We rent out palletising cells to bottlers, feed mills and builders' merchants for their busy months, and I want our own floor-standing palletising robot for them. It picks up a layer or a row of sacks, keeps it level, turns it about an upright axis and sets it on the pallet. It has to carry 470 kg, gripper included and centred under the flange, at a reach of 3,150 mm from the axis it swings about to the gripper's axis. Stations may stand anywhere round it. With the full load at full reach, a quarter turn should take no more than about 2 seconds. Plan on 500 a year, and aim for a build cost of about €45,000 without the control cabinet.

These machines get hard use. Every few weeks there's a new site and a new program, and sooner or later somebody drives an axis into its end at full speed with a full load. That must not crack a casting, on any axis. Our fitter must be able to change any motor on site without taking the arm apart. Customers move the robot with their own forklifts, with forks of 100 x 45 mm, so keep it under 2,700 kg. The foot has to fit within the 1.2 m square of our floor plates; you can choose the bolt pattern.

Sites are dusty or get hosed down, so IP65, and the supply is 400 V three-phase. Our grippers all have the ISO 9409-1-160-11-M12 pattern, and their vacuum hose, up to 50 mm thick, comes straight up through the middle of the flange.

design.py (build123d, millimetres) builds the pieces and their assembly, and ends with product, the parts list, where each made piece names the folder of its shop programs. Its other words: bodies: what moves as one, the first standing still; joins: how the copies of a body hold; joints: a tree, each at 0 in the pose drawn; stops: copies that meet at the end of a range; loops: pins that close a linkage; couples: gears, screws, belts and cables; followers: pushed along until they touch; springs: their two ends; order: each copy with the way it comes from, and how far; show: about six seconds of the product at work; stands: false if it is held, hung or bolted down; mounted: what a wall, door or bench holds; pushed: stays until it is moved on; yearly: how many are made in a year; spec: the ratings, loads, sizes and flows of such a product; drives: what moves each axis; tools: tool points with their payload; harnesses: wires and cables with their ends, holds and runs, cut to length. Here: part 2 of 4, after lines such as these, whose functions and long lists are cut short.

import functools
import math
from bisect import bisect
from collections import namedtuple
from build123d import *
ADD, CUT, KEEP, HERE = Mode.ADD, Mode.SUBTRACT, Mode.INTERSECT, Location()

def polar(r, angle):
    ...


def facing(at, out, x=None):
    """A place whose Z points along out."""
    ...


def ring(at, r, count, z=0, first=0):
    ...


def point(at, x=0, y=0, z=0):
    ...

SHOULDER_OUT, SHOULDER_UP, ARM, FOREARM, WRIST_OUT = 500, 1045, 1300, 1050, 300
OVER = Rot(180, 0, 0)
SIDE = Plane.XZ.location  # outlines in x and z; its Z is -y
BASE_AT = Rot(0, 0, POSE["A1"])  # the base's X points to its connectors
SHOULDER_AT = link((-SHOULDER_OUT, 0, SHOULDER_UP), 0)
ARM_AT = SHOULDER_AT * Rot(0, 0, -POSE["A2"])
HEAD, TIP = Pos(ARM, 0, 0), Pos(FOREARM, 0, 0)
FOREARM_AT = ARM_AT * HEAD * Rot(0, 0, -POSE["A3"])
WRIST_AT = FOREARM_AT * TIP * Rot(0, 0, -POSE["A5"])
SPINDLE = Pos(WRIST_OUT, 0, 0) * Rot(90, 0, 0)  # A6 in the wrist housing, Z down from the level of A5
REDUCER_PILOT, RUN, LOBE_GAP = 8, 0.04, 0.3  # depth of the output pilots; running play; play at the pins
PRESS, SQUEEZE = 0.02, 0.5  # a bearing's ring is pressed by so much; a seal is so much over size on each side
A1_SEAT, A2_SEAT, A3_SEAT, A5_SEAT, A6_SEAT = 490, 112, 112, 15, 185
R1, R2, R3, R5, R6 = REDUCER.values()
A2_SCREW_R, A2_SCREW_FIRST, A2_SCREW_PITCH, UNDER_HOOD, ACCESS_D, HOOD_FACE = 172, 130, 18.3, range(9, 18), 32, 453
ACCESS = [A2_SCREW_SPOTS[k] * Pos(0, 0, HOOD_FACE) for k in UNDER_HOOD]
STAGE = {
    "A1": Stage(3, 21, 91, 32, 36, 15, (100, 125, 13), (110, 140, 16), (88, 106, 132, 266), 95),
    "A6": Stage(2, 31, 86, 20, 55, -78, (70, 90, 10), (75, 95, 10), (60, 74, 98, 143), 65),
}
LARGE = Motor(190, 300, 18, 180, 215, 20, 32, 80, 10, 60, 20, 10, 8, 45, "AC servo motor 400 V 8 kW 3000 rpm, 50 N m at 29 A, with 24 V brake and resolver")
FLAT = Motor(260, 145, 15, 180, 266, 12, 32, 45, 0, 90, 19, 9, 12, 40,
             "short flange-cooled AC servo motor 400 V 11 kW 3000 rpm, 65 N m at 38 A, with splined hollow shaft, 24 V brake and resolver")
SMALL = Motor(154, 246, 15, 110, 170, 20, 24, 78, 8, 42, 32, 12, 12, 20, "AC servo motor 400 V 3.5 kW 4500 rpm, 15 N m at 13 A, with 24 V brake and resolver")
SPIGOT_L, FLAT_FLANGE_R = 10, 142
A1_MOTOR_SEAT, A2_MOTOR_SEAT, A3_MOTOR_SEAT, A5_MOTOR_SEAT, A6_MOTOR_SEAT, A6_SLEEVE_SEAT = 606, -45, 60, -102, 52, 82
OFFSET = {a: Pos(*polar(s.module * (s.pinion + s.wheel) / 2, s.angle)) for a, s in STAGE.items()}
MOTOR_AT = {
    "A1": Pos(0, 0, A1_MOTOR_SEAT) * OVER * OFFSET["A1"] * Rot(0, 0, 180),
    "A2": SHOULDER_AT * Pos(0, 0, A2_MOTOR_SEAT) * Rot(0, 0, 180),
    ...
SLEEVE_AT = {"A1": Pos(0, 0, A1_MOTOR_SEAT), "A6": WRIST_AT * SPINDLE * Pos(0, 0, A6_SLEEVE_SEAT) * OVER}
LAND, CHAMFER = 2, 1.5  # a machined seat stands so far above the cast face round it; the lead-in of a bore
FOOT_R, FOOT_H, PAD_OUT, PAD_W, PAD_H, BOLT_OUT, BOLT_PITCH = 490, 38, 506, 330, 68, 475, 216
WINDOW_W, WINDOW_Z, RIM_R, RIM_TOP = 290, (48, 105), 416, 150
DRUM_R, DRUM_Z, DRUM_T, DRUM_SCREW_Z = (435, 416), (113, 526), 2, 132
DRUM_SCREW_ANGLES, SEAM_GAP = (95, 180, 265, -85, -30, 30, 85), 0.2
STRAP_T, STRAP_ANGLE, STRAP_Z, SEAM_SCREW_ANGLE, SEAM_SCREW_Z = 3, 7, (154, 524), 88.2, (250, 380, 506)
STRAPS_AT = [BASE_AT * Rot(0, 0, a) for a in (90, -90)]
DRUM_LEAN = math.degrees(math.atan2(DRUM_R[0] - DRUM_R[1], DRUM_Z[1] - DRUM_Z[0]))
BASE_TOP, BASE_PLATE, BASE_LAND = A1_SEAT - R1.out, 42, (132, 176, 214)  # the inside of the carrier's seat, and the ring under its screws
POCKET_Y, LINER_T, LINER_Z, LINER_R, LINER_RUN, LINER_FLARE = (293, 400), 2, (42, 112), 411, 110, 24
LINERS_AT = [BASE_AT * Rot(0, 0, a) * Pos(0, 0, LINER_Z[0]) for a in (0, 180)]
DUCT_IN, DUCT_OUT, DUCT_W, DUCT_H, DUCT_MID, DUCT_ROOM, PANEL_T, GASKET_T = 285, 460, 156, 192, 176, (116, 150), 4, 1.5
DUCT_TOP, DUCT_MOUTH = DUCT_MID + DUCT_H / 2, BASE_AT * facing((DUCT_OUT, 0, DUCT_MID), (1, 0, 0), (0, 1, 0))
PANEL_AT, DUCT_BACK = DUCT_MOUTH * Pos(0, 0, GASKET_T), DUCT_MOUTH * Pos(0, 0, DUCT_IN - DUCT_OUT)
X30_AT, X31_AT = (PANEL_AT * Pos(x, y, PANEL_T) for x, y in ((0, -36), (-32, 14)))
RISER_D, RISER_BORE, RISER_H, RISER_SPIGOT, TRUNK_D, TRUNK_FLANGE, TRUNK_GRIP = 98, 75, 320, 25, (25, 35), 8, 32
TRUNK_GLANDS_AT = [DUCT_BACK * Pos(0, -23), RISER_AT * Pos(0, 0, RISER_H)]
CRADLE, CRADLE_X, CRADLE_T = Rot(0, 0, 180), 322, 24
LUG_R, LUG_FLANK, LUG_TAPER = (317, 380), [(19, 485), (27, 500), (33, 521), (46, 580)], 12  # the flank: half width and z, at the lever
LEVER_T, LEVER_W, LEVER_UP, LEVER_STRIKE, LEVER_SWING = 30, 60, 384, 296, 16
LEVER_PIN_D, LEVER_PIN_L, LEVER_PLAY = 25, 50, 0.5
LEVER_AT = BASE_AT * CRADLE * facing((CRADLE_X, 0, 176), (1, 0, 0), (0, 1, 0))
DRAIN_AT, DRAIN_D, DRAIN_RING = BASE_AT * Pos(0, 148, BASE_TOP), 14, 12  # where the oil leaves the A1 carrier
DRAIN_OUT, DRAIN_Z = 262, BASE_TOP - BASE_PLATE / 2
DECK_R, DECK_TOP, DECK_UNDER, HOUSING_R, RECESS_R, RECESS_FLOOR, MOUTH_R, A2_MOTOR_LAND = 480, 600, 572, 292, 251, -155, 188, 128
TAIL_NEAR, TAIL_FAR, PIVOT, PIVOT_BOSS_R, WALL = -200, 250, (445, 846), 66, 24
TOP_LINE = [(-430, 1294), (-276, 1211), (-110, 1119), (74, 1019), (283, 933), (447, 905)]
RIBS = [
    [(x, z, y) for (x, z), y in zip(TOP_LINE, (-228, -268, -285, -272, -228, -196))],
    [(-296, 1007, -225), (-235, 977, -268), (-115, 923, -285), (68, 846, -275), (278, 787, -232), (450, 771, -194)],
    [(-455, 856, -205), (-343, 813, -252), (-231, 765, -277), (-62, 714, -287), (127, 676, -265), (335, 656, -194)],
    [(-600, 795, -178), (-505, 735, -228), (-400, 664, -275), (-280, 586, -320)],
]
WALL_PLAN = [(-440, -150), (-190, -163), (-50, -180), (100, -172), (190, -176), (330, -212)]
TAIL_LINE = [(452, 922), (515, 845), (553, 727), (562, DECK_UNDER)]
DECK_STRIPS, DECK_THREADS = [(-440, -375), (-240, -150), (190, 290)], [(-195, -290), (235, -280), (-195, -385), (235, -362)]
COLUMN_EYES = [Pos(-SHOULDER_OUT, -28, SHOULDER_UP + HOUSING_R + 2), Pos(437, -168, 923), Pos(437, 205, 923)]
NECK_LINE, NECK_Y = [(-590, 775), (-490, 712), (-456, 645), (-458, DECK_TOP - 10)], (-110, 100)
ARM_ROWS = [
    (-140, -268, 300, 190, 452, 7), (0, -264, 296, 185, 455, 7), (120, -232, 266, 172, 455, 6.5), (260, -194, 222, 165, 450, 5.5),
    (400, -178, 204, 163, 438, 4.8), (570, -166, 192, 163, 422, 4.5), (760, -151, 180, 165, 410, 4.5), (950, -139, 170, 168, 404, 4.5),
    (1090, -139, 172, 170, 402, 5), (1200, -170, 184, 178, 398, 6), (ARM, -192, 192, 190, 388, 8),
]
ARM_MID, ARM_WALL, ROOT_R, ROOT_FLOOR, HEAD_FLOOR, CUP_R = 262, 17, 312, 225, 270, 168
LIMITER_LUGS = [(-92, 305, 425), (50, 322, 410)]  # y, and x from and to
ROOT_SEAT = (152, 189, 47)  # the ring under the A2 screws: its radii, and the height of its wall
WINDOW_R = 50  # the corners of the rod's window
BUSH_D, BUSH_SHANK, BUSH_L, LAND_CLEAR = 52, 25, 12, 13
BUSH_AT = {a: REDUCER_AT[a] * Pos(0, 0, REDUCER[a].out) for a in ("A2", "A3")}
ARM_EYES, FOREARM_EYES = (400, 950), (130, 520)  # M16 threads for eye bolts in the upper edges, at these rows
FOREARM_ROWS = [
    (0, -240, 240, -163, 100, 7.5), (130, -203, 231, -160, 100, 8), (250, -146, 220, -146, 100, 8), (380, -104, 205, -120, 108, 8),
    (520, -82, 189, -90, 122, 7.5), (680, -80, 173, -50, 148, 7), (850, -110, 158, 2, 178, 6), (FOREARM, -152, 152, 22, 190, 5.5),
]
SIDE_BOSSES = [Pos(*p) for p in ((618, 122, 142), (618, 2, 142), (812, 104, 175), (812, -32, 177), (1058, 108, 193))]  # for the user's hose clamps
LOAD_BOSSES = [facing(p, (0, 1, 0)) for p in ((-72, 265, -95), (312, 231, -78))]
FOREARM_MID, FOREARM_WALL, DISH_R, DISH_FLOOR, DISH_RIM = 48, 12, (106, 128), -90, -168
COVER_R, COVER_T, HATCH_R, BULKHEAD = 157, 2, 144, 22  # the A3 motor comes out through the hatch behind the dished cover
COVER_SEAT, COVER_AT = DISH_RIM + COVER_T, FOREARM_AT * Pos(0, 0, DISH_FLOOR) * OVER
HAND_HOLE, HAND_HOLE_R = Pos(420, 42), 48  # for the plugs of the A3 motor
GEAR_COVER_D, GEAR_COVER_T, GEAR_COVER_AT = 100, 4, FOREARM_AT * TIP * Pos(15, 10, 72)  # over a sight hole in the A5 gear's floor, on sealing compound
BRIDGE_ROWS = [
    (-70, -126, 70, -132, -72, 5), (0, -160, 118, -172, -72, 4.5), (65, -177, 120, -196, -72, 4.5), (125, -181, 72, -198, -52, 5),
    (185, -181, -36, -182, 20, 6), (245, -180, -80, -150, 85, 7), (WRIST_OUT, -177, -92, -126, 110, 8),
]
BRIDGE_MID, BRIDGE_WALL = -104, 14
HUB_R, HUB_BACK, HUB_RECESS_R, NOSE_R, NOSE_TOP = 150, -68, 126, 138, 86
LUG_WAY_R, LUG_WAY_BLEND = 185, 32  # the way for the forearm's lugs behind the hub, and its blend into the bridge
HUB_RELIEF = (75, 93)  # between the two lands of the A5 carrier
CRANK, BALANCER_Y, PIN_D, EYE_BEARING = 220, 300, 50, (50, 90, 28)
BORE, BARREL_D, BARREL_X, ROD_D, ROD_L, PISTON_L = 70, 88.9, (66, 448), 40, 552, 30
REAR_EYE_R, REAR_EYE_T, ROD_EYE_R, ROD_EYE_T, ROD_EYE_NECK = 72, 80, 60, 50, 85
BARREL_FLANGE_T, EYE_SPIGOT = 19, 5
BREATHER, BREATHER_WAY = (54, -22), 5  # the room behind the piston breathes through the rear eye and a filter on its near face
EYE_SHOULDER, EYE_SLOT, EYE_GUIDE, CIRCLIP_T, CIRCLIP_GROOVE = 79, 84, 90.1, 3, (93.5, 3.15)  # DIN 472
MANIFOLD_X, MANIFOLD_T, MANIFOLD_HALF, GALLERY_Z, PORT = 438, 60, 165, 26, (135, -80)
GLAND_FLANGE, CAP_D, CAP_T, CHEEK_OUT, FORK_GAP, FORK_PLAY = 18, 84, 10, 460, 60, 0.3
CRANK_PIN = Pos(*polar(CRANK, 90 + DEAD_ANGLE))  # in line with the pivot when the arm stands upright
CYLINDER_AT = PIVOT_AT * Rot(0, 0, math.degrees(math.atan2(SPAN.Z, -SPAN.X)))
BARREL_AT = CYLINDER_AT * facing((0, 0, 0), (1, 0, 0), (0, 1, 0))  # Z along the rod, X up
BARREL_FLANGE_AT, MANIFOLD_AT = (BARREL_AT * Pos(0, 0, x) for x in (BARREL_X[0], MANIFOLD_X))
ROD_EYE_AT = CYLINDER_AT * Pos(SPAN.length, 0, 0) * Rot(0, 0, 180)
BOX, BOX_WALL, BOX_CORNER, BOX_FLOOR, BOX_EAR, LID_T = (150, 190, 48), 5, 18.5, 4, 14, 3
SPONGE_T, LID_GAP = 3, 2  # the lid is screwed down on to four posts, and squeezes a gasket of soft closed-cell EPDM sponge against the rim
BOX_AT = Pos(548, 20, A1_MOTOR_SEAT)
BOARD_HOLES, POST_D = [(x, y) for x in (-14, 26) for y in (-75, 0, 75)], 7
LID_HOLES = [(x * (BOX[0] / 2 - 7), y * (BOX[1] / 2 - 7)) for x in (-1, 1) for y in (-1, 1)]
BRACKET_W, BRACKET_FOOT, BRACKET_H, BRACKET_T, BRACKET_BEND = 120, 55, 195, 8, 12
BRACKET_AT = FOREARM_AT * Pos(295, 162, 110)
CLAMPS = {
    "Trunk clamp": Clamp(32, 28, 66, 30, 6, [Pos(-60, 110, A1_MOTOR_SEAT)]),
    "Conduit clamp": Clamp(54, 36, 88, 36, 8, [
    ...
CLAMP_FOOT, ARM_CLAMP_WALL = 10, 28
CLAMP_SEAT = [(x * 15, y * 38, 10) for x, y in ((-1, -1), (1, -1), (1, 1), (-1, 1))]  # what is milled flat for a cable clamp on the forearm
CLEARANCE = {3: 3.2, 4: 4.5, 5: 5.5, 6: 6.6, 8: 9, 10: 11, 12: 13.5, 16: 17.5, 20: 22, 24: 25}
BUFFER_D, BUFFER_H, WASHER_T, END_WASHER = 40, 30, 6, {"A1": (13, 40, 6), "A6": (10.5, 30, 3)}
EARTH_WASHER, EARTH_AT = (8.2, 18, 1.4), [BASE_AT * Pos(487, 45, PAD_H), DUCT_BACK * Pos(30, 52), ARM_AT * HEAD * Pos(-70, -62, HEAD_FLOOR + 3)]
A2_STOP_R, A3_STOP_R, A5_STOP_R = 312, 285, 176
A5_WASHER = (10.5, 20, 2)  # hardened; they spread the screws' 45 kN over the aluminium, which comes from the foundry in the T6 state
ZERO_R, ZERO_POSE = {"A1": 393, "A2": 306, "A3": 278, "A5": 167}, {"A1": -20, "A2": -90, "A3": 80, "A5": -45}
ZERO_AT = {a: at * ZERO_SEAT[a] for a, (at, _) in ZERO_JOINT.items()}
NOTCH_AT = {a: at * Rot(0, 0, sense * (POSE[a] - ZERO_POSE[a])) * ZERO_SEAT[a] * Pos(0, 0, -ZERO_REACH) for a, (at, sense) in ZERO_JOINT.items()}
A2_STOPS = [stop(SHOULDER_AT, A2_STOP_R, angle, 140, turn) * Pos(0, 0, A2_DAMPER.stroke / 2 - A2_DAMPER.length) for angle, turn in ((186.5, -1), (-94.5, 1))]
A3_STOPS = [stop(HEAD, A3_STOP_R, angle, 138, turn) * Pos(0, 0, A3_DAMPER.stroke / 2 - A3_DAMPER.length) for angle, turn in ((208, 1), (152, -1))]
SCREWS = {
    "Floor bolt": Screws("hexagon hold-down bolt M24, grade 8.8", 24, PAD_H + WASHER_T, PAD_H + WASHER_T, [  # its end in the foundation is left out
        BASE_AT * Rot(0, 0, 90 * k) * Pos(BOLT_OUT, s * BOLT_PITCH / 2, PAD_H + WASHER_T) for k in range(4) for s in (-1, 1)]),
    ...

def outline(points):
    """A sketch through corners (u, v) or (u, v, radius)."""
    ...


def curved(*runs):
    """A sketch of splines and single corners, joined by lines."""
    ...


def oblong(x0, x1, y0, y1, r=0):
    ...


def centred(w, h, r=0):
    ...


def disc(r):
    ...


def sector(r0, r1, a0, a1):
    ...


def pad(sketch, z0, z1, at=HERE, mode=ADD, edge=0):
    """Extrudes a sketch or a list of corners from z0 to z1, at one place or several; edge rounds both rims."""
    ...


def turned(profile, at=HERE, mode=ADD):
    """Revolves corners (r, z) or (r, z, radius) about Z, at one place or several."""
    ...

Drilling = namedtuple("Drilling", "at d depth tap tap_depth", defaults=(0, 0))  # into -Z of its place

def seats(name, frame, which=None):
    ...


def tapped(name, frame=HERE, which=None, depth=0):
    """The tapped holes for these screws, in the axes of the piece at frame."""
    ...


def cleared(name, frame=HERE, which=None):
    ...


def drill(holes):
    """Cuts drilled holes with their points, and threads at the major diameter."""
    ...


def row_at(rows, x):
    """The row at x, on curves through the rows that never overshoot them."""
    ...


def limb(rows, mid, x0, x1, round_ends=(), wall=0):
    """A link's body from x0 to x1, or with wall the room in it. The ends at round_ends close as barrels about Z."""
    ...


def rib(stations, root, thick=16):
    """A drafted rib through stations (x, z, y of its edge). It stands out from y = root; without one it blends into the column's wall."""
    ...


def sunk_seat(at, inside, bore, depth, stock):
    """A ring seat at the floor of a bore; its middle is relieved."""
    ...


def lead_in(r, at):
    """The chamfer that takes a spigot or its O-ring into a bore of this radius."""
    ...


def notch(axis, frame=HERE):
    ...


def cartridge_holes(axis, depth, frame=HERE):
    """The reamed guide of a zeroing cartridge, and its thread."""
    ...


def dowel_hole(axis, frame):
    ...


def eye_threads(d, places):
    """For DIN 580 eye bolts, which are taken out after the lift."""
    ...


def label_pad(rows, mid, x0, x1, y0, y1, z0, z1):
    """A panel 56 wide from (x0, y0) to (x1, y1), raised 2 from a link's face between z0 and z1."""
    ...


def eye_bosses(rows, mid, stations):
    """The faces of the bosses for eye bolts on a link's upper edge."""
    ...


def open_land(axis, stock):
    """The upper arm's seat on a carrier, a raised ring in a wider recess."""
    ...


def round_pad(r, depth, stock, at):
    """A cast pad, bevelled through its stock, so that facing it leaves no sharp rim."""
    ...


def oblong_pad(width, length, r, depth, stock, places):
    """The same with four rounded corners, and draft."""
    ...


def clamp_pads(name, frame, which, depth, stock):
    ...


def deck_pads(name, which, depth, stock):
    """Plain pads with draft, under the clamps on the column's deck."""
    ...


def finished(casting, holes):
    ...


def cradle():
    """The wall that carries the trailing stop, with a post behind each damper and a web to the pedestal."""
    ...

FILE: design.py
def base_casting(stock=0):
    under, seat, own = BASE_TOP - BASE_PLATE, DRUM_R[0] - DRUM_T, BASE_AT.inverse()
    quarters, bolts = [Rot(0, 0, 90 * k) for k in range(4)], [at * Pos(0, 0, -WASHER_T) for at in seats("Floor bolt", BASE_AT)]
    with BuildPart() as base:
        # Foot ring with the drum's seat, and the pedestal for the A1 carrier
        turned([(FOOT_R, -stock), (FOOT_R, 4), (FOOT_R - 2, FOOT_H - 4, 8), (474, FOOT_H + 4, 10), (DRUM_R[0] + 7, DRUM_Z[0] - 1, 4), (seat, DRUM_Z[0] - 1),
                (seat - (RIM_TOP - DRUM_Z[0]) * math.tan(math.radians(DRUM_LEAN)), RIM_TOP), (RIM_R, RIM_TOP), (RIM_R - 1, 28, 6), (288, 28, 25),
                (252, BASE_TOP + REDUCER_PILOT, 5), (75, BASE_TOP + REDUCER_PILOT), (77, under + LAND), (232, under + LAND, 12), (268, 6, 8), (440, 6), (440, -stock)])
        sunk_seat(Pos(0, 0, BASE_TOP), BASE_LAND[0], R1.hub, 20, stock)
        lead_in(R1.hub - stock, Pos(0, 0, BASE_TOP + REDUCER_PILOT))
        turned(oblong(*BASE_LAND[1:], under - stock, under + 5))
        boss = [(-17, BASE_TOP - 2, 6), (17, BASE_TOP - 2, 6), (21, 150), (-21, 150)]  # for the drain plug
        pad(boss, LAND - DRAIN_OUT, -250, SIDE)
        pad(disc(15), -5, stock, seats("Oil plug", BASE_AT, [1]))
        # Four pads for the pairs of floor bolts, and between them the windows of the fork pockets
        pad([(440, -stock), (PAD_OUT, -stock), (PAD_OUT, 4), (PAD_OUT - 2, PAD_H - LAND, 3), (430, PAD_H - LAND), (430, 6), (440, 6)], -PAD_W / 2, PAD_W / 2, [q * SIDE for q in quarters])
        turned([(0, -LAND), (39, -LAND), (42, 44), (0, 44)], bolts, CUT)
        pad(disc(25.5), -LAND, stock, bolts)
        pad(oblong(-WINDOW_W / 2, WINDOW_W / 2, *WINDOW_Z, 8), 370, PAD_OUT, [q * Rot(0, 0, 45) * Plane.YZ.location for q in quarters], CUT)
        pad(oblong(*POCKET_Y, *WINDOW_Z, 8), -PAD_OUT, PAD_OUT, [q * Plane.YZ.location for q in quarters[::2]], CUT)
        turned([(0, -LINER_T), (8, -LINER_T), (10, -20), (0, -20)], seats("Liner screw", BASE_AT))
        # Cable duct with the post of the A1 notch on it, and the cradle of the trailing stop
        mouth, gland = own * DUCT_MOUTH, own * TRUNK_GLANDS_AT[0]
        pad(oblong(-DUCT_W / 2, DUCT_W / 2, 10, DUCT_TOP, 6), 240, DUCT_OUT - 3, Plane.YZ.location)
        pad(centred(DUCT_W - 2, DUCT_H - 2, 6), -5, stock, mouth)
        pad(oblong(-60, 60, -30, 84, 12), 200, 400, Plane.YZ.location, CUT)
        pad(centred(*DUCT_ROOM, 12), DUCT_IN - DUCT_OUT - LAND, 10, mouth, CUT)
        pad(disc(RISER_D / 2), -5, stock, gland)
        pad(disc(RISER_BORE / 2 - 1), -70, 10, gland, CUT)
        pad(disc(12.5), -5, stock, [own * at for at in EARTH_AT[:2]])
        top = NOTCH_AT["A1"].position.Z
        pad([(-30, DUCT_TOP - 2), (30, DUCT_TOP - 2), (12, top - 5), (12, top + stock), (-12, top + stock), (-12, top - 5)], ZERO_R["A1"] - 8, ZERO_R["A1"] + 8, Plane.YZ.location)
        add(cradle())
        pad(disc(30), -64, stock, own * LEVER_AT)
    return base.part


def base_holes():
    return [
        *(Drilling(at * Pos(0, 0, -WASHER_T), CLEARANCE[24], PAD_H + 1) for at in seats("Floor bolt", BASE_AT)),
        *(Drilling(Pos(0, y, 0) * OVER, 20, 30) for y in (-BOLT_OUT, BOLT_OUT)),  # for the floor's locating pins
        *cleared("A1 output screw", BASE_AT), *(h._replace(depth=24, tap_depth=22) for h in tapped("Drum screw", BASE_AT)),
        *tapped("Panel screw", BASE_AT), *tapped("Earth screw", BASE_AT, (0, 1)), *tapped("Liner screw", BASE_AT, depth=36),
        Drilling(BASE_AT.inverse() * LEVER_AT, LEVER_PIN_D, LEVER_PIN_L - LEVER_T - 2 * LEVER_PLAY), *tapped("Lever pin", BASE_AT),
        *tapped("A1 damper", BASE_AT), *tapped("Trunk gland screw", BASE_AT, range(4)), *tapped("Oil plug", BASE_AT, [1], 122), Drilling(BASE_AT.inverse() * DRAIN_AT, DRAIN_D, 18),
        dowel_hole("A1", BASE_AT), notch("A1", BASE_AT)]


def make_base():
    return finished(base_casting(), base_holes())


def shoulder_housing(stock):
    """The barrel round A2; its rim stands further out toward the tail."""
    with BuildPart() as housing:
        turned([(0, A2_SEAT + stock), (HOUSING_R + stock / 20, A2_SEAT + stock), (HOUSING_R - 2, 60, 200), (273, -150, 200), (269, -300),
                (RECESS_R + 3, -300), (RECESS_R, RECESS_FLOOR, 8), (0, RECESS_FLOOR)], Rot(0, 0, -100))
        split(bisect_by=Plane((0, 0, -224), z_dir=(-0.19, 0, 1)), keep=Keep.TOP)
        fillet(housing.faces().filter_by(GeomType.PLANE).sort_by(Axis.Z)[0].edges(), 6)
    return housing.part.moved(SHOULDER_AT)


def column_wall():
    """The curved wall from the shoulder to the tail; it is set back under the shoulder."""
    with BuildPart() as wall:
        pad(curved(WALL_PLAN, [(x, y + WALL) for x, y in WALL_PLAN[::-1]]), DECK_UNDER + 8, 1320)
        pad(curved(TOP_LINE, [(447, DECK_UNDER)], [(-190, DECK_UNDER)], [(-190, 956)], [(-430, 1070)]), 100, -TAIL_NEAR, SIDE, KEEP)
    return wall.part


def column_ribs():
    with BuildPart() as ribs:
        add([rib(stations, root) for stations, root in zip(RIBS, (-146, None, -100, -100))])
        pad([(-170, 0), (-170, -154), *((x, y + WALL / 2) for x, y in WALL_PLAN[2:5]), (275, -190), (400, -190), (400, 0)], DECK_TOP, 770, mode=CUT)
    return ribs.part


def stop_lug():
    """The lug for the trailing stop. Its flanks are crowned and tapered, to lie on the lever as this tips and the lug swings."""
    middle, slope = CRADLE_X + LEVER_T / 2, math.tan(math.radians(LUG_TAPER))
    with BuildPart() as lug:
        loft([outline([(s * (y + (middle - x) * slope), z) for s in (1, -1) for y, z in LUG_FLANK[::s]]).moved(Pos(x, 0) * Plane.YZ.location) for x in (305, LUG_R[1])], ruled=True)
        pad(disc(LUG_R[1]), 0, DECK_TOP, mode=KEEP)
        pad(disc(LUG_R[0]), 0, A1_SEAT + LAND, mode=CUT)
        pad([(-11, 536, 9), (11, 536, 9), (20, DECK_UNDER + 2, 6), (-20, DECK_UNDER + 2, 6)], 326, LUG_R[1] + 1, Plane.YZ.location, CUT)
    return lug.part


def buttress(at, turn):
    """The seat of an A2 damper: a long swelling of the shoulder housing."""
    r, top = HOUSING_R + 2, 165
    flank = outline([(270, -60), (277, -60), (348, 98, 40), (348, top, 8), (r, top), (r, A2_SEAT - LAND), (270, A2_SEAT - LAND)])
    x, y, _ = (SHOULDER_AT.inverse() * at).position
    with BuildPart() as boss:
        revolve(flank.moved(Rot(0, 0, math.degrees(math.atan2(y, x)) - 16 - 12 * turn) * SIDE), Axis.Z, 32)
        split(bisect_by=Plane(SHOULDER_AT.inverse() * at), keep=Keep.BOTTOM)
    return boss.part.moved(SHOULDER_AT)


def column_casting(stock=0):
    pivot, top = SIDE * Pos(*PIVOT), A1_MOTOR_SEAT + stock
    motor = Pos(MOTOR_AT["A1"].position.X, MOTOR_AT["A1"].position.Y)
    with BuildPart() as column:
        # Deck, with the skirt over the drum and the seat of the A1 case
        turned([(0, DECK_TOP), (300, DECK_TOP), (DECK_R, DECK_TOP - 8, 8), (DECK_R, DECK_UNDER - 4, 8), (DRUM_R[1] + 10, 562, 6), (DRUM_R[1] + 6, DRUM_Z[1] + 4, 3),
                (409, DRUM_Z[1] + 4, 3), (406, DECK_UNDER + 2, 6), (318, DECK_UNDER + 2, 12), (R1.rim + 3, A1_SEAT - stock), (0, A1_SEAT - stock)], Rot(0, 0, 90))
        add(stop_lug())
        add(shoulder_housing(stock))
        # Neck and walls
        pad(curved(NECK_LINE, [(-250, DECK_TOP - 10)], [(-250, 930)], [(-590, 930)]), -NECK_Y[1], -NECK_Y[0], SIDE)
        pad([(-300, DECK_TOP - 10), (-170, DECK_TOP - 10), (-170, 945), (-300, 1005)], -NECK_Y[0] - WALL, -NECK_Y[0], SIDE)
        pad(oblong(-194, -166, -167, NECK_Y[0] + WALL + 2, 9), DECK_TOP - 10, 952)
        add(column_wall())
        # Tail: near plate, foot with the rib under it, pivot boss and far web
        pad(curved([(300, 925), (370, 918), TAIL_LINE[0]], TAIL_LINE, [(270, DECK_UNDER), (285, 720), (300, 925)]), -TAIL_NEAR - WALL - 4, -TAIL_NEAR, SIDE)
        pad([(190, -300, 20), (400, -290, 30), (470, -190), (552, -190), (630, -105, 20), (630, 145, 20), (545, TAIL_FAR + 4, 20), (430, 362, 30), (190, 362, 20)],
            DECK_UNDER + 3, DECK_TOP + 3, edge=4)
        pad(sector(DECK_R - 8, DECK_R + 12, -46, 44), 550, DECK_UNDER + 12, edge=6)
        pad(disc(PIVOT_BOSS_R), -TAIL_FAR + 7, -TAIL_NEAR - 8, pivot, edge=6)
        pad(disc(CAP_D / 2 + 2), -TAIL_FAR - stock, -TAIL_NEAR + 3 + stock, pivot)
        pad([(432, DECK_TOP - 10), (550, DECK_TOP - 10), (538, 800, 60), (480, 880), (432, 880)], -TAIL_FAR + 12, -TAIL_FAR + 60, SIDE, edge=8)
        for x, reach in ((440, 80), (496, 150)):  # ribs behind the post, and gussets at both ends of the pivot boss
            pad([(200, DECK_TOP - 10), (200, 812), (reach, 812), (156, 715), (156, DECK_TOP - 10)], x, x + 26, Plane.YZ.location, edge=5)
        pad([(292, TAIL_NEAR + 20), (425, TAIL_NEAR + 20), (425, -60)], 866, 890, edge=5)
        pad(oblong(412, 462, TAIL_NEAR + 6, TAIL_FAR - 12, 8), PIVOT[1] + 30, 921)
        # Ribs, and the blend at the wall's foot
        add(Solid.make_loft([Wire.make_polygon([(x, y + u, DECK_TOP + v) for u, v in ((6, -8), (-44, -8), (-40, 0), (-16, 9), (-4, 24), (6, 60))]) for x, y in
                             [(x, row_at(WALL_PLAN, x)[0]) for x in range(-180, 300, 88)]]))
        add(column_ribs())
        turned([(0, -205), (13, -205, 8), (20, RECESS_FLOOR + 5), (0, RECESS_FLOOR + 5)], SHOULDER_AT * Pos(*polar(236, 83)))
        turned([(0, 9), (14, 8, 10), (32, -8), (0, -8)], SHOULDER_AT * Rot(0, 0, 38) * facing((283, 0, -10), (1, 0, 0)))
        pad(centred(150, 70, 12), DECK_UNDER + 4, DECK_TOP + 2, Rot(0, 0, -10) * Pos(0, -438), edge=4)
        pad([(DRUM_R[1], DRUM_Z[1] + 7), (DRUM_R[1] + 9, DRUM_Z[1] + 7), (DRUM_R[1] + 15, DECK_UNDER), (DRUM_R[1], DECK_UNDER)], -5, 5, [Rot(0, 0, a) * SIDE for a in (-130, -95)])
        for x0, x1 in DECK_STRIPS:
            rim = [(x, -math.sqrt((DECK_R - 10) ** 2 - x * x), 8) for x in (x0, x1)]
            pad([*rim, (x1, -100 if x1 < -300 else -166), (x0, -100 if x0 < 0 else -166)], DECK_TOP - 12, DECK_TOP + 4)
        turned([(0, stock), (21, stock), (24, -16), (0, -16)], COLUMN_EYES)
        # Seats of the A2 dampers, the lower one with the pad of the A2 notch
        add([buttress(at, turn) for at, turn in zip(A2_STOPS, (-1, 1))])
        pad(oblong(-7, 15, -10, 10, 4), -20, stock, NOTCH_AT["A2"])
        # Pads on the deck
        pad(centred(LARGE.size + 4, LARGE.size + 4, 22), DECK_TOP - 10, top, motor)
        pad(disc(STAGE["A1"].sleeve[2] / 2 + 4), DECK_TOP - 10, top)
        pad(disc(20), -20, stock, seats("Oil plug", HERE, [0]))
        pad(disc(14), -20, stock, ZERO_AT["A1"])
        pad(centred(24, 40, 8), -10, stock, [at * Pos(0, 0, -BOX_FLOOR) for at in seats("Box screw", HERE)])
        deck_pads("Trunk clamp", [0], 20, stock)
        deck_pads("Conduit clamp", [0, 1], 24, stock)
        # A1 gear chamber and the bores for sleeve and motor
        turned([(0, 480), (R1.body - stock, 480), (R1.body - stock, 514), (R1.body + 4, 514), (R1.body + 4, DECK_UNDER, 15), (0, DECK_UNDER)], mode=CUT)
        pad(disc(STAGE["A1"].sleeve[1] / 2 - stock), 560, top + 1, mode=CUT)
        pad(disc(LARGE.spigot / 2 - stock), 560, top + 1, motor, CUT)
        # A2 motor's recess, its seat, the reducer's seat, and the way for its cables
        seat = A2_MOTOR_SEAT - stock
        turned([(0, -260), (MOUTH_R + 2, -260), (MOUTH_R, RECESS_FLOOR + 20), (RECESS_R, RECESS_FLOOR + 20, 12), (RECESS_R + 5, A2_MOTOR_SEAT + 4, 12), (A2_MOTOR_LAND, A2_MOTOR_SEAT + 4), (A2_MOTOR_LAND, seat),
                (LARGE.spigot / 2 - stock, seat), (LARGE.spigot / 2 - stock, -12), (258, -12, 15), (258, 56, 10), (R2.body - stock, 62 + stock / 4), (R2.body - stock, 125), (0, 125)],
               SHOULDER_AT * Rot(0, 0, -100), CUT)
        pad(disc(15), -6, stock, seats("Oil plug", HERE, (2, 3)))
        pad(disc(32), 230, 320, SHOULDER_AT * Rot(0, 0, 185) * facing((0, 0, -86), (1, 0, 0)), CUT)
        pad([(-425, DECK_TOP + 1, 15), (-230, DECK_TOP + 1), (-230, 860), (-290, 822), (-360, 770), (-440, 742, 10)], WALL - NECK_Y[1], -NECK_Y[0] - WALL - 1, SIDE, CUT)
        if not stock:
            lead_in(LARGE.spigot / 2, [MOTOR_AT[a] * OVER for a in ("A1", "A2")])
            lead_in(STAGE["A1"].sleeve[1] / 2, SLEEVE_AT["A1"])
        # The pivot pin's two seats, and the cored room between them
        pin = PIN_D / 2 - stock
        turned([(0, -260), (pin, -260), (pin, -160), (42, -160, 10), (42, 145, 10), (pin, 145), (pin, 210), (0, 210)], pivot, CUT)
    return column.part


def column_holes():
    return [
        *tapped("A1 case screw"), *tapped("A2 case screw"), *tapped("A1 motor screw"), *tapped("A2 motor screw"), *tapped("A1 sleeve screw"),
        *tapped("Box screw"), *tapped("Trunk clamp screw"), *tapped("Conduit clamp screw", which=range(4), depth=48), *tapped("A2 damper"),
        *cartridge_holes("A1", 36), notch("A2"), *tapped("Oil plug", which=(0, 2, 3), depth=36),
        *eye_threads(20, COLUMN_EYES), *(Drilling(Pos(x, y, DECK_TOP + 4), 17.5, 50, 20, 46) for x, y in DECK_THREADS)]


def make_column():
    return finished(column_casting(), column_holes())


@functools.cache
def arm_room():
    """The hollow of the upper arm, from its hood to the cup in its head."""
    with BuildPart() as room:
        add(limb(ARM_ROWS, ARM_MID, -160, 1225, (), ARM_WALL))
        pad(disc(ROOT_R + 4), 100, ROOT_FLOOR + 6, mode=CUT)
        pad(disc(R3.rim + 28), 100, HEAD_FLOOR + 6, HEAD, CUT)
        turned([(0, 0), (30, 0), (20, -42, 8), (0, -42)], eye_bosses(ARM_ROWS, ARM_MID, ARM_EYES), CUT)
        pad([(-130, 140), (60, 140, 30), (170, 320), (-130, 320)], CHEEK_OUT - 38, 500, mode=CUT)
        pad([(-14, -12), (260, -12), (260, 12), (14, 12), (14, 110), (-14, 110)], BALANCER_Y + 62, 500, CRANK_PIN, CUT)
    return room.part


def rod_window():
    """The way of the rod and its bellows through the arm's wall, which hands its load to the root at the window's round end."""
    heel, toe = polar(130, -12), polar(330, 38)
    with BuildPart() as window:
        pad([(0, 0), heel, toe, polar(330, 120), polar(330, 200), polar(130, 262)], ROOT_FLOOR + 16, BALANCER_Y + 54)
        end = window.faces().sort_by_distance((Vector(heel) + Vector(toe)) / 2 + (0, 0, BALANCER_Y))[0]
        fillet(end.edges().filter_by(Plane.XY), WINDOW_R)
    return window.part.moved(CRANK_PIN)


def upper_arm_casting(stock=0):
    root, head, fork = A2_SEAT + R2.out, A3_SEAT + R3.out, (BALANCER_Y - FORK_GAP / 2, BALANCER_Y + FORK_GAP / 2)
    pin = CRANK_PIN.position
    with BuildPart() as arm:
        add(limb(ARM_ROWS, ARM_MID, -140, ARM, [ARM]))
        # Spine on the far face
        spine = [(x, row_at(ARM_ROWS, x)[3], w) for x, w in ((255, 8), (330, 26), (480, 38), (620, 40), (760, 34), (880, 20), (940, 6))]
        add(Solid.make_loft([Wire.make_polygon([(x, 12 + u * w, z - 6 + v * w) for u, v in ((-1.2, 0), (-0.6, 0.32), (-0.2, 0.42), (0.2, 0.42), (0.6, 0.32), (1.2, 0))]) for x, z, w in spine]))
        add(label_pad(ARM_ROWS, ARM_MID, 303, 555, -106, -95, 380, 460))
        # Lugs for A2 range limiters; ledge and seats for the A3 dampers
        for y, x0, x1 in LIMITER_LUGS:
            pad([(x0, 190), (x0 + 4, 112, 8), (x0 + 62, 112, 14), (x1 + 20, 190)], -15, 15, Pos(0, y) * SIDE, edge=5)
        pad(sector(R3.rim + 14, R3.rim + 46, 162, 197), 124, 215, HEAD, edge=5)
        for at, s in zip(A3_STOPS, (-1, 1)):
            pad([(-36, s * -22, 8), (34, s * -22, 14), (70, s * 70), (-36, s * 70)], -52, 0, at)
        pad([(-375, 200), (-362, 118, 10), (-290, 118, 10), (-255, 200)], -20, 20, HEAD * Rot(0, 0, -1) * SIDE, edge=6)
        pad(disc(10), -12, stock, ARM_AT.inverse() * NOTCH_AT["A3"])
        round_pad(19, 12, stock, eye_bosses(ARM_ROWS, ARM_MID, ARM_EYES))
        add(arm_room(), mode=CUT)
        # The hood's arch, which leaves the cheek for the crank pin
        pad([(-200, -340), (-70, -340), (-35, -255, 60), (48, -170, 110), (48, 20, 130), (-30, 128, 60), (pin.X - 80, 140, 70), (pin.X - 80, 300, 74), (20, 310), (20, 340), (-200, 340)], 100, 500, mode=CUT)
        # Root disc with its lip over the reducer, and the bosses of the fork
        turned([(0, root - REDUCER_PILOT), (ROOT_R, root - REDUCER_PILOT, 6), (ROOT_R + 1, ROOT_FLOOR + 13, 10), (ROOT_R - 20, ROOT_FLOOR + 13, 5),
                (ROOT_R - 24, ROOT_FLOOR + 3), (0, ROOT_FLOOR + 3)], Rot(0, 0, 180))
        pad(sector(ROOT_R - 46, ROOT_R - 12, 58, 102), ROOT_FLOOR, ROOT_FLOOR + 15)
        pad(sector(R2.rim + 4, ROOT_R + 3, -66, 48), 136, 215, edge=5)
        pad(sector(R2.rim + 3, ROOT_R + 20, 0, 12), 121, 216, [Rot(0, 0, a) for a in (-68, 38)], edge=3)  # its ends meet the A2 dampers
        pad(disc(22), -LAND, 30, ARM_AT.inverse() * ZERO_AT["A2"], CUT)
        pad(disc(14), -39, stock, ARM_AT.inverse() * ZERO_AT["A2"])
        pad(disc(R2.rim + 10), 100, root - REDUCER_PILOT, mode=CUT)
        pad(disc(66), ROOT_FLOOR - 10, CHEEK_OUT - LAND, CRANK_PIN, edge=4)
        round_pad(54, 10, stock, CRANK_PIN * Pos(0, 0, CHEEK_OUT))
        # Room for the rod eye, the bellows and the screw heads
        pad(disc(ROD_EYE_R + 36), *fork, CRANK_PIN, CUT)
        add(rod_window(), mode=CUT)
        sunk_seat(Pos(0, 0, ROOT_FLOOR), *ROOT_SEAT, 0)
        pad(disc(ACCESS_D / 2 - 0.5), -LAND, stock, seats("A2 output screw", ARM_AT))
        pad(disc(30), ROOT_FLOOR - 10, BALANCER_Y - ROD_EYE_T / 2 + stock, CRANK_PIN)
        pad(disc(60), fork[1], fork[1] + 40, CRANK_PIN)
        pad(disc(30), BALANCER_Y + ROD_EYE_T / 2 + FORK_PLAY - stock, fork[1], CRANK_PIN)
        turned([(0, 212), (PIN_D / 2 + 1.5, 212), (PIN_D / 2 + 1.5, 220), (PIN_D / 2 - stock, 220), (PIN_D / 2 - stock, 480), (0, 480)], CRANK_PIN, CUT)
        open_land("A2", stock)
        # Head: set back for the A3 reducer, with a cup for its screws
        pad(disc(R3.rim + 12), 100, head - REDUCER_PILOT, HEAD, CUT)
        open_land("A3", stock)
        floor = HEAD_FLOOR - LAND
        turned([(0, floor + 10), (62, floor + 10, 4), (68, floor + 3), (116, floor + 3), (120, floor), (CUP_R, floor, 2), (CUP_R + 5, 420), (0, 420)], HEAD, CUT)
        pad(disc(12.5), -4, stock, [*seats("A3 output screw", ARM_AT), *seats("Oil plug", ARM_AT, [4]), ARM_AT.inverse() * EARTH_AT[2]])
        # Pads for the conduit's clamps, inside and outside
        clamp_pads("Conduit clamp", ARM_AT, [2, 3], 17, 0)
        pad(centred(66, 124, 8), -ARM_CLAMP_WALL - stock, -14, [Pos((ARM_AT.inverse() * at).position) * OVER for at in CLAMPS["Conduit clamp"].places[2:4]])
    return arm.part


def upper_arm_holes():
    return [
        *cleared("A2 output screw", ARM_AT), *cleared("A3 output screw", ARM_AT), *cleared("Arm clamp screw", ARM_AT), *tapped("A3 damper", ARM_AT), *tapped("Crank pin screw", ARM_AT),
        *cartridge_holes("A2", 42, ARM_AT), notch("A3", ARM_AT), dowel_hole("A2", ARM_AT), dowel_hole("A3", ARM_AT), *tapped("Earth screw", ARM_AT, [2]),
        *(Drilling(ARM_AT.inverse() * at * OVER, BUSH_SHANK, BUSH_L + 4) for at in BUSH_AT.values()), *eye_threads(16, eye_bosses(ARM_ROWS, ARM_MID, ARM_EYES)),
        *(Drilling(at * Pos(0, 0, 2), ACCESS_D, 36) for at in ACCESS),
        tapped("Oil plug", ARM_AT, [4], 46)[0]._replace(tap_depth=34), Drilling(Pos(540, 2, 162) * OVER, 46, 24)]


def make_upper_arm():
    return finished(upper_arm_casting(), upper_arm_holes())


@functools.cache
def forearm_room():
    """The hollow of the forearm, round the hatch and the seats of both reducers."""
    with BuildPart() as room:
        add(limb(FOREARM_ROWS, FOREARM_MID, 0, FOREARM, [0, FOREARM], FOREARM_WALL))
        pad(disc(COVER_R + 6), -180, DISH_RIM + 22, mode=CUT)
        turned([(0, A3_MOTOR_SEAT + LAND), (R3.rim + 6, A3_MOTOR_SEAT + LAND), (R3.rim + 6, 130), (0, 130)], mode=CUT)
        pad(disc(R5.rim + 2), 0, 68, TIP, CUT)
        turned([(0, 0), (28, 0), (18, -42, 8), (0, -42)], eye_bosses(FOREARM_ROWS, FOREARM_MID, FOREARM_EYES), CUT)
        pad([(210, 64), (250, 64), (345, 96), (210, 110)], -150, 10, SIDE, CUT)  # the wall is thicker under the stop lug
    return room.part

def elbow_lug(start, end):
    """A lug that meets an A3 damper, between two angles."""
    r0, r1 = R3.rim + 8, A3_STOP_R + 21
    with BuildPart() as lug:
        revolve(outline([(222, 40), (r1, 80, 10), (r1, 158, 6), (r1 - 44, 158, 6), (r0, A3_SEAT - LAND), (222, A3_SEAT - LAND)]).moved(Rot(0, 0, start) * SIDE), Axis.Z, end - start)
    return lug.part


def forearm_casting(stock=0):
    with BuildPart() as fore:
        add(limb(FOREARM_ROWS, FOREARM_MID, 0, FOREARM, [0, FOREARM]))
        add(label_pad(FOREARM_ROWS, FOREARM_MID, 415, 645, 62, 40, -130, -20))
        # Seats of the reducers, and the rim round the hatch
        pad(disc(R3.rim + 3), FOREARM_MID + 4, A3_SEAT + stock)
        pad(disc(R5.rim), A5_SEAT - stock, FOREARM_MID - 4, TIP)
        turned([(0, COVER_SEAT - stock), (COVER_R + 1, COVER_SEAT - stock), (COVER_R + 1, COVER_SEAT + 1), (COVER_R + 12, DISH_RIM + 17), (0, DISH_RIM + 17)])
        # Bosses for extra loads, the lugs of the zeroing cartridges, stop lugs and clamp pads
        turned([(0, 0), (21, 0, 4), (38, -58), (0, -58)], LOAD_BOSSES)
        pad([(-26, -26, 20), (26, -26, 20), (45, 60), (-45, 60)], 70, 106, Rot(0, 0, -26) * Pos(0, -ZERO_R["A3"]))
        pad(sector(R5.rim + 4, 180, 16, 33), -49, -12, TIP)
        pad(disc(12), -5, stock, seats("Zeroing cartridge", FOREARM_AT, (2, 3)))
        add([elbow_lug(6.5, 20), elbow_lug(117, 147)])
        round_pad(19, 12, stock, eye_bosses(FOREARM_ROWS, FOREARM_MID, FOREARM_EYES))
        for r, a0, a1 in ((177, -4, 18), (172, 60, 73)):
            pad(sector(R5.rim + 5, r, a0, a1), -50, 20, TIP)
            pad(sector(R5.rim - 8, r, a0, a1), 20, 60, TIP)
        pad(disc(15), -12, stock, seats("Oil plug", FOREARM_AT, [9]))
        turned([(0, 0), (12, 0), (17, -14), (0, -14)], SIDE_BOSSES)
        pad([(250, -20, 8), (330, 15, 8), (330, 85, 8), (250, 85, 8)], 94, 109)
        pad(oblong(-BRACKET_W / 2, BRACKET_W / 2, -BRACKET_FOOT, -8, 6), -20, stock, FOREARM_AT.inverse() * BRACKET_AT)
        pad(CLAMP_SEAT, 0, 5, FOREARM_AT.inverse() * CLAMPS["Cable clamp"].places[3], CUT)
        clamp_pads("Cable clamp", FOREARM_AT, [0, 1, 3], 22, stock)
        add(forearm_room(), mode=CUT)
        pad(disc(17), -10, stock, seats("Oil plug", FOREARM_AT, (5, 6)))
        pad(disc(GEAR_COVER_D / 2 + 1), -10, stock, FOREARM_AT.inverse() * GEAR_COVER_AT)
        # The hatch, and the bores for the A3 motor and both reducers
        floor, pilot = A3_MOTOR_SEAT + BULKHEAD, FLAT.spigot / 2 - stock
        pad(disc(HATCH_R), -180, DISH_RIM + 40, mode=CUT)
        pad(disc(FLAT_FLANGE_R), A3_MOTOR_SEAT - stock, floor)
        turned([(0, 20), (pilot, 20), (pilot, floor), (R3.body + 1, floor), (R3.body + 1, floor + 6), (R3.body - stock, floor + 6), (R3.body - stock, 120), (0, 120)], mode=CUT)
        if not stock:
            lead_in(FLAT.spigot / 2, Pos(0, 0, A3_MOTOR_SEAT) * OVER)
        pad(disc(R5.rim + 3), -10, A5_SEAT - stock, TIP, CUT)
        pad(disc(R5.body + 1), A5_SEAT + R5.spigot - 1, A5_SEAT + R5.spigot + 5, TIP, CUT)
        pad(disc(R5.body - stock), 0, A5_SEAT + R5.spigot + 5, TIP, CUT)
        # Core holes: by the wrist on both sides, and the way for the A3 motor's leads
        turned([(0, -60), (52, -60), (34, 5), (34, 30), (0, 30)], Pos(800, 42), CUT)
        pad(Face(Wire([Edge.make_ellipse(95, 58)])), 120, 220, TIP * Pos(-12, 10), CUT)
        pad(disc(HAND_HOLE_R), 60, 140, HAND_HOLE, CUT)
    return fore.part


def forearm_holes():
    return [
        *tapped("A3 case screw", FOREARM_AT), *tapped("A5 case screw", FOREARM_AT), *tapped("A3 motor screw", FOREARM_AT), *tapped("Cover screw", FOREARM_AT),
        *(h._replace(depth=32, tap_depth=28) for h in tapped("Bracket screw", FOREARM_AT)), *tapped("Cable clamp screw", FOREARM_AT, (0, 1, 2, 3, 6, 7)),
        *tapped("Gear cover screw", FOREARM_AT), Drilling(FOREARM_AT.inverse() * GEAR_COVER_AT, 46, 18), *eye_threads(16, eye_bosses(FOREARM_ROWS, FOREARM_MID, FOREARM_EYES)),
        *cartridge_holes("A3", 40, FOREARM_AT), *cartridge_holes("A5", 41, FOREARM_AT),
        *tapped("Oil plug", FOREARM_AT, (5, 6), 20), *tapped("Oil plug", FOREARM_AT, [9], 80),
        Drilling(TIP * Pos(5, -98, 190), 25, 24), *(Drilling(at, 6.8, 32, 8, 28) for at in SIDE_BOSSES)]


def make_forearm():
    return finished(forearm_casting(), forearm_holes())


@functools.cache
def bridge_room():
    """The hollow of the wrist's bridge, and its core hole in the underside."""
    with BuildPart() as room:
        add(limb(BRIDGE_ROWS, BRIDGE_MID, 70, 285, (), BRIDGE_WALL))
        pad(disc(HUB_RECESS_R + 16), -240, 0, mode=CUT)
        pad(disc(LUG_WAY_R + 12), HUB_BACK - BRIDGE_WALL, 160, mode=CUT)
        pad(disc(R6.body + 12), 0, 200, SPINDLE, CUT)
        pad(disc(NOSE_R), 145, 200, SPINDLE, CUT)
        pad(disc(50), 0, 200, SPINDLE * OFFSET["A6"], CUT)
        pad(disc(22), 155, 200, Pos(150, 0, -118) * Rot(90, 0, 0))
    return room.part


def wrist_housing_casting(stock=0):
    motor = SPINDLE * OFFSET["A6"]
    face = A5_SEAT - R5.out
    with BuildPart() as wrist:
        # The bridge from the hub round A5 to the nose round A6
        add(limb(BRIDGE_ROWS, BRIDGE_MID, BRIDGE_ROWS[0][0], WRIST_OUT))
        turned([(0, HUB_BACK), (HUB_R - 1, HUB_BACK), (HUB_R, BRIDGE_MID - 6), (HUB_R - 2, -134, 12), (0, -134)], Rot(0, 0, 150))
        turned([(0, NOSE_TOP), (NOSE_R, NOSE_TOP, 14), (NOSE_R, A6_SEAT - 2, 4), (0, A6_SEAT - 2)], SPINDLE)
        # Pedestal of the A6 motor, and the pads for reducer, sleeve, clamp and plugs
        top = outline(centred(SMALL.size + 6, SMALL.size + 6, 24))
        loft([top.moved(motor * Pos(0, 0, A6_MOTOR_SEAT + 6)), outline(centred(92, 80, 38)).moved(motor * Pos(0, 20, 180))])
        pad(top, A6_MOTOR_SEAT - stock, A6_MOTOR_SEAT + 6, motor)
        pad(disc(R6.rim - 2), A6_SEAT - 20, A6_SEAT + stock, SPINDLE)
        pad(disc(STAGE["A6"].sleeve[2] / 2 + 2), A6_SLEEVE_SEAT - stock, NOSE_TOP + 5, SPINDLE)
        round_pad(17, 14, stock, seats("Oil plug", WRIST_AT, [7]) + seats("Blanking screw", WRIST_AT))
        oblong_pad(90, 80, 8, 20, stock, seats("Oil plug", WRIST_AT, [8]))
        clamp_pads("Cable clamp", WRIST_AT, [2], 14, stock)
        # Bracket for the A5 buffers
        pad(sector(HUB_R - 10, A5_STOP_R + 20, 186, 226), HUB_BACK - 26, HUB_BACK - 2, edge=5)
        pad(sector(A5_STOP_R - 22, A5_STOP_R + 22, 184, 228), HUB_BACK - 16, -10)
        add(bridge_room(), mode=CUT)
        # A5: recess for the motor and the ring of screws, and the carrier's pilot
        turned([(0, -240), (HUB_RECESS_R + 4, -240), (HUB_RECESS_R, A5_MOTOR_SEAT - 10), (HUB_RECESS_R, A5_MOTOR_SEAT - stock), (SMALL.spigot / 2 - stock, A5_MOTOR_SEAT - stock),
                (SMALL.spigot / 2 - stock, face + 4), (0, face + 4)], mode=CUT)
        pad(disc(R5.hub - stock), face + stock, face + REDUCER_PILOT + 1, mode=CUT)
        turned(oblong(*HUB_RELIEF, face - LAND, face + 4), mode=CUT)
        pad([(0, -135), (55, -135), (135, -206), (0, -206)], -160, -20, SIDE, CUT)  # the rim runs out blunt
        lug_way = outline([(40, HUB_BACK), (LUG_WAY_R, HUB_BACK, LUG_WAY_BLEND), (LUG_WAY_R, 160), (40, 160)])
        revolve(lug_way.moved(Rot(0, 0, -100) * SIDE), Axis.Z, 180, mode=CUT)
        pad(disc(9), -18, stock, WRIST_AT.inverse() * NOTCH_AT["A5"])
        # A6: gear chamber, pinion pocket and the sleeve's seat
        collar, flange = STAGE["A6"].sleeve[1] / 2 - stock, STAGE["A6"].sleeve[2] / 2 + 2
        turned([(0, 50), (flange, 50), (flange, A6_SLEEVE_SEAT - stock), (collar, A6_SLEEVE_SEAT - stock), (collar, 100), (R6.body - 6, 100, 8), (R6.body - 6, 148 + stock),
                (R6.body - stock, 148 + stock), (R6.body - stock, 200), (0, 200)], SPINDLE, CUT)
        turned([(0, 50), (SMALL.spigot / 2 - stock, 50), (SMALL.spigot / 2 - stock, 68 - stock), (38, 68 - stock), (37, 137, 3), (16, 138), (14, 151), (0, 151)], motor, CUT)
        lead_in(SMALL.spigot / 2, [WRIST_AT.inverse() * MOTOR_AT[a] * OVER for a in ("A5", "A6")])
        lead_in(collar + stock, WRIST_AT.inverse() * SLEEVE_AT["A6"])
    return wrist.part


def wrist_housing_holes():
    return [
        *(h._replace(at=h.at * Pos(0, 0, -A5_WASHER[2])) for h in cleared("A5 output screw", WRIST_AT)),
        *tapped("A5 motor screw", WRIST_AT, depth=27), *tapped("A6 motor screw", WRIST_AT), *tapped("A6 case screw", WRIST_AT),
        *tapped("A6 sleeve screw", WRIST_AT), *tapped("Cable clamp screw", WRIST_AT, (4, 5)), *tapped("Buffer", WRIST_AT),
        tapped("Blanking screw", WRIST_AT, depth=30)[0]._replace(tap_depth=26), notch("A5", WRIST_AT), dowel_hole("A5", WRIST_AT), *tapped("Oil plug", WRIST_AT, [7], 20), *tapped("Oil plug", WRIST_AT, [8], 40),
        *(Drilling(at, 6.8, 18, 8, 14) for at in ring(seats("Oil plug", WRIST_AT, [8])[0], 38, 4, first=45))]


def make_wrist_housing():
    return finished(wrist_housing_casting(), wrist_housing_holes())


# ================================================================ sheet and plate
DRUM_HOLES = {"front": cleared("Drum screw", BASE_AT, range(3)), "rear": cleared("Drum screw", BASE_AT, range(3, 7)) + cleared("Seam screw", BASE_AT)}
DRUM_NOTCH = (DUCT_W / 2 + 2, DUCT_TOP + 2, 6)  # for the cable duct: half its width, its top and its corners


def drum_half(turn, holes, notch=None):
    (r0, r1), (z0, z1) = DRUM_R, DRUM_Z
    with BuildPart() as half:
        revolve(outline([(r0 - DRUM_T, z0), (r0, z0), (r1, z1), (r1 - DRUM_T, z1)]).moved(Rot(0, 0, turn + SEAM_GAP / 2) * SIDE), Axis.Z, 180 - SEAM_GAP)
        if notch:
            pad(oblong(-notch[0], notch[0], 0, *notch[1:]), 350, 450, Plane.YZ.location, CUT)
        drill(holes)
    return half.part


def make_front_drum():
    return drum_half(90, DRUM_HOLES["front"])


def make_rear_drum():
    return drum_half(-90, DRUM_HOLES["rear"], DRUM_NOTCH)


def drum_inside(z):
    return DRUM_R[0] - DRUM_T - (z - DRUM_Z[0]) * math.tan(math.radians(DRUM_LEAN))


def seam_strap_holes():
    """A row on each side, so that one strap serves both seams."""
    return [h._replace(at=Rot(0, 0, turn) * h.at) for h in tapped("Seam screw", STRAPS_AT[0], range(3)) for turn in (0, 180 - 2 * SEAM_SCREW_ANGLE)]


def make_seam_strap():
    (r0, r1), (z0, z1) = map(drum_inside, STRAP_Z), STRAP_Z
    with BuildPart() as strap:
        revolve(outline([(r0 - STRAP_T, z0), (r0, z0), (r1, z1), (r1 - STRAP_T, z1)]).moved(Rot(0, 0, -STRAP_ANGLE / 2) * SIDE), Axis.Z, STRAP_ANGLE)
        drill(seam_strap_holes())
    return strap.part


# The liner's three walls, from the outer end of one wing to that of the other. Each lies along X of its place, with the floor on +Y.
LINER_WING, LINER_KNEE = 284, POCKET_Y[0] + LINER_T
LINER_WALLS = [(Pos(-LINER_RUN, LINER_KNEE) * Rot(0, 0, LINER_FLARE), -LINER_WING, -3), (Pos(0, LINER_KNEE), 34 - LINER_RUN, LINER_RUN - 34),
               (Pos(LINER_RUN, LINER_KNEE) * Rot(0, 0, -LINER_FLARE), 3, LINER_WING)]


def make_pocket_liner():
    t, height, tip = LINER_T, LINER_Z[1] - LINER_Z[0], point(LINER_WALLS[2][0], LINER_R)
    with BuildPart() as liner:
        pad([(s * x, y) for s in (1, -1) for x, y in [(LINER_RUN, LINER_KNEE), (tip.X, tip.Y), (tip.X, LINER_R + 1)][::s]], 0, t)
        pad(disc(LINER_R), 0, t, mode=KEEP)
        for at, x0, x1 in LINER_WALLS:
            pad([(0.2, 0), (0.2, t), (-t, t, t), (-t, height), (-2 * t, height), (-2 * t, 0, 2 * t)], x0, x1, at * Plane.YZ.location)
        drill(cleared("Liner screw", LINERS_AT[0], range(3)))
    return liner.part


def cover_line(back=0):
    """The elbow cover's face from its middle to its rim, or the face so far behind it."""
    depth = DISH_FLOOR - DISH_RIM
    out = back * math.tan(math.atan2(depth, DISH_R[1] - DISH_R[0]) / 2)
    return [(0, -back), (DISH_R[0] + out, -back, 12 + back), (DISH_R[1] + out, depth - back, 8 - back), (COVER_R, depth - back)]


def make_elbow_cover():
    with BuildPart() as cover:
        turned(cover_line() + cover_line(COVER_T)[::-1])
        drill(cleared("Cover screw", COVER_AT))
    return cover.part


def conduit_bracket_holes():
    return cleared("Bracket screw", BRACKET_AT) + tapped("Conduit clamp screw", BRACKET_AT, (4, 5))


def make_conduit_bracket():
    t = BRACKET_T
    with BuildPart() as bracket:
        pad([(-BRACKET_FOOT, 0), (0, 0, BRACKET_BEND + t), (0, BRACKET_H), (-t, BRACKET_H), (-t, t, BRACKET_BEND), (-BRACKET_FOOT, t)],
            -BRACKET_W / 2, BRACKET_W / 2, Plane.YZ.location)
        drill(conduit_bracket_holes())
    return bracket.part


Plate = namedtuple("Plate", "rim thick windows rounds holes", defaults=((), (), ()))  # rounds: x, y, d


def plate(p):
    with BuildPart() as piece:
        pad(p.rim, 0, p.thick)
        for window in p.windows:
            pad(window, -1, p.thick + 1, mode=CUT)
        for x, y, d in p.rounds:
            pad(disc(d / 2), -1, p.thick + 1, Pos(x, y), CUT)
        drill(p.holes)
    return piece.part


def rounds(name, frame):
    return [(at.position.X, at.position.Y, CLEARANCE[SCREWS[name].d]) for at in seats(name, frame)]


def eye(r, neck, width):
    """An eye round the origin with a neck toward +X."""
    return [(neck, -width / 2), (neck, width / 2), (0.45 * r, r, 0.9 * r), (-r, r, r - 1), (-r, -r, r - 1), (0.45 * r, -r, 0.9 * r)]


X30, X31 = ((PANEL_AT.inverse() * at).position for at in (X30_AT, X31_AT))
PANEL = Plate(centred(DUCT_W, DUCT_H, 6), PANEL_T, [oblong(-54, 54, X30.Y - 17.5, X30.Y + 17.5, 2)],
              [(X31.X, X31.Y, 25.2), *rounds("Panel screw", PANEL_AT)], tapped("Socket screw", PANEL_AT) + tapped("Earth bar screw", PANEL_AT))
PANEL_GASKET = Plate(PANEL.rim, GASKET_T, [centred(*DUCT_ROOM, 12)], PANEL.rounds[1:] + rounds("Socket screw", PANEL_AT))
LEVER = Plate([(s * LEVER_W / 2, y, r) for s in (1, -1) for y, r in [(-LEVER_W / 2, 28), (LEVER_UP, 6)][::s]], LEVER_T,
              holes=[Drilling(Pos(0, 0, LEVER_T), LEVER_PIN_D, LEVER_T + 1)])
LID = Plate(centred(*BOX[:2], 7), LID_T, rounds=rounds("Lid screw", BOX_AT))
BOX_ROOM = [(sx * x, sy * y, r) for sx, sy in ((1, 1), (-1, 1), (-1, -1), (1, -1))
            for x, y, r in [(BOX[0] / 2 - BOX_WALL, BOX[1] / 2 - BOX_CORNER, 8), (BOX[0] / 2 - BOX_CORNER, BOX[1] / 2 - BOX_WALL, 8)][::sx * sy]]
GASKET = Plate(LID.rim, SPONGE_T, [BOX_ROOM], [(x, y, POST_D) for x, y in LID_HOLES])
REAR_EYE_AT, ROD_EYE_PLATE_AT = CYLINDER_AT * Pos(0, 0, -REAR_EYE_T / 2), ROD_EYE_AT * Pos(0, 0, -ROD_EYE_T / 2)
REAR_EYE = Plate(
    [(BARREL_X[0], -REAR_EYE_R), (BARREL_X[0], REAR_EYE_R), *((-REAR_EYE_R, s * REAR_EYE_R, REAR_EYE_R - 1) for s in (1, -1))], REAR_EYE_T,
    [centred(EYE_SLOT, EYE_SHOULDER, 39)], holes=[*tapped("Barrel screw", REAR_EYE_AT), *tapped("Breather", REAR_EYE_AT),
        Drilling(facing((BARREL_X[0] + EYE_SPIGOT, BREATHER[1], REAR_EYE_T / 2), (1, 0, 0)), BREATHER_WAY, 20), Drilling(Pos(*BREATHER) * OVER, BREATHER_WAY, REAR_EYE_T / 2 + 2)])
ROD_EYE = Plate(eye(ROD_EYE_R, ROD_EYE_NECK, ROD_D + 8), ROD_EYE_T, rounds=[(0, 0, EYE_SHOULDER)],
                holes=[Drilling(facing((ROD_EYE_NECK, 0, ROD_EYE_T / 2), (1, 0, 0)), 17.5, 32, 20, 27)])
BARREL_FLANGE = Plate([(sx * x, sy * y, r) for sx, sy in ((1, 1), (-1, 1), (-1, -1), (1, -1)) for x, y, r in [(REAR_EYE_R, REAR_EYE_T / 2, 8), (20, 53, 40)][::sx * sy]],
                      BARREL_FLANGE_T, rounds=[(0, 0, BARREL_D + 0.3)], holes=cleared("Barrel screw", BARREL_FLANGE_AT))
MANIFOLD = Plate(
    [(s * x, *rest) for s in (1, -1) for x, *rest in [(MANIFOLD_HALF, PORT[1] - 28, 8), (MANIFOLD_HALF, PORT[1] + 35, 8), (60, PORT[1] + 35, 12), (60, 60, 59)][::s]],
    MANIFOLD_T, rounds=[(0, 0, BORE)],
    holes=[*tapped("Gallery plug", MANIFOLD_AT, depth=MANIFOLD_HALF + 2), *tapped("Bursting disc", MANIFOLD_AT, depth=76), *tapped("Accumulator", MANIFOLD_AT, depth=21),
           *tapped("Pressure gauge", MANIFOLD_AT, depth=32), *tapped("Fill valve", MANIFOLD_AT, depth=32), *tapped("Gland screw", MANIFOLD_AT)])


def make_connector_panel():
    return plate(PANEL)


def make_panel_gasket():
    return plate(PANEL_GASKET)


def make_stop_lever():
    return plate(LEVER)


def make_gear_cover():
    return plate(Plate(disc(GEAR_COVER_D / 2), GEAR_COVER_T, rounds=rounds("Gear cover screw", GEAR_COVER_AT)))


def make_box_lid():
    return plate(LID)


def make_lid_gasket():
    return plate(GASKET)


def eye_seat(thick):
    """The bearing's seat in the middle of an eye; over it the circlip's groove and the bore that guides the bearing in."""
    floor, top = ((thick + s * EYE_BEARING[2]) / 2 for s in (-1, 1))
    groove, lip = CIRCLIP_GROOVE[0], top + CIRCLIP_GROOVE[1]
    bore = steps((EYE_BEARING[1] - PRESS, floor, top), (groove, top, lip), (EYE_GUIDE, lip, thick), lead=-1)
    turned([(0, floor), (bore[1][0], floor), *bore[2:], (0, thick)], mode=CUT)


def make_rear_eye():
    neck = BARREL_X[0]
    with BuildPart() as rear_eye:
        pad(REAR_EYE.rim, 0, REAR_EYE_T)
        turned([(0, neck - 2), *steps((BORE - 0.06, neck - 2, neck + EYE_SPIGOT), lead=1), (0, neck + EYE_SPIGOT)], REAR_EYE_AT.inverse() * BARREL_AT)
        pad(REAR_EYE.windows[0], 0, REAR_EYE_T, mode=CUT)
        eye_seat(REAR_EYE_T)
        drill(REAR_EYE.holes)
    return rear_eye.part


def make_rod_eye():
    with BuildPart() as rod_eye:
        add(plate(ROD_EYE))
        eye_seat(ROD_EYE_T)
    return rod_eye.part


def make_barrel_flange():
    return plate(BARREL_FLANGE)
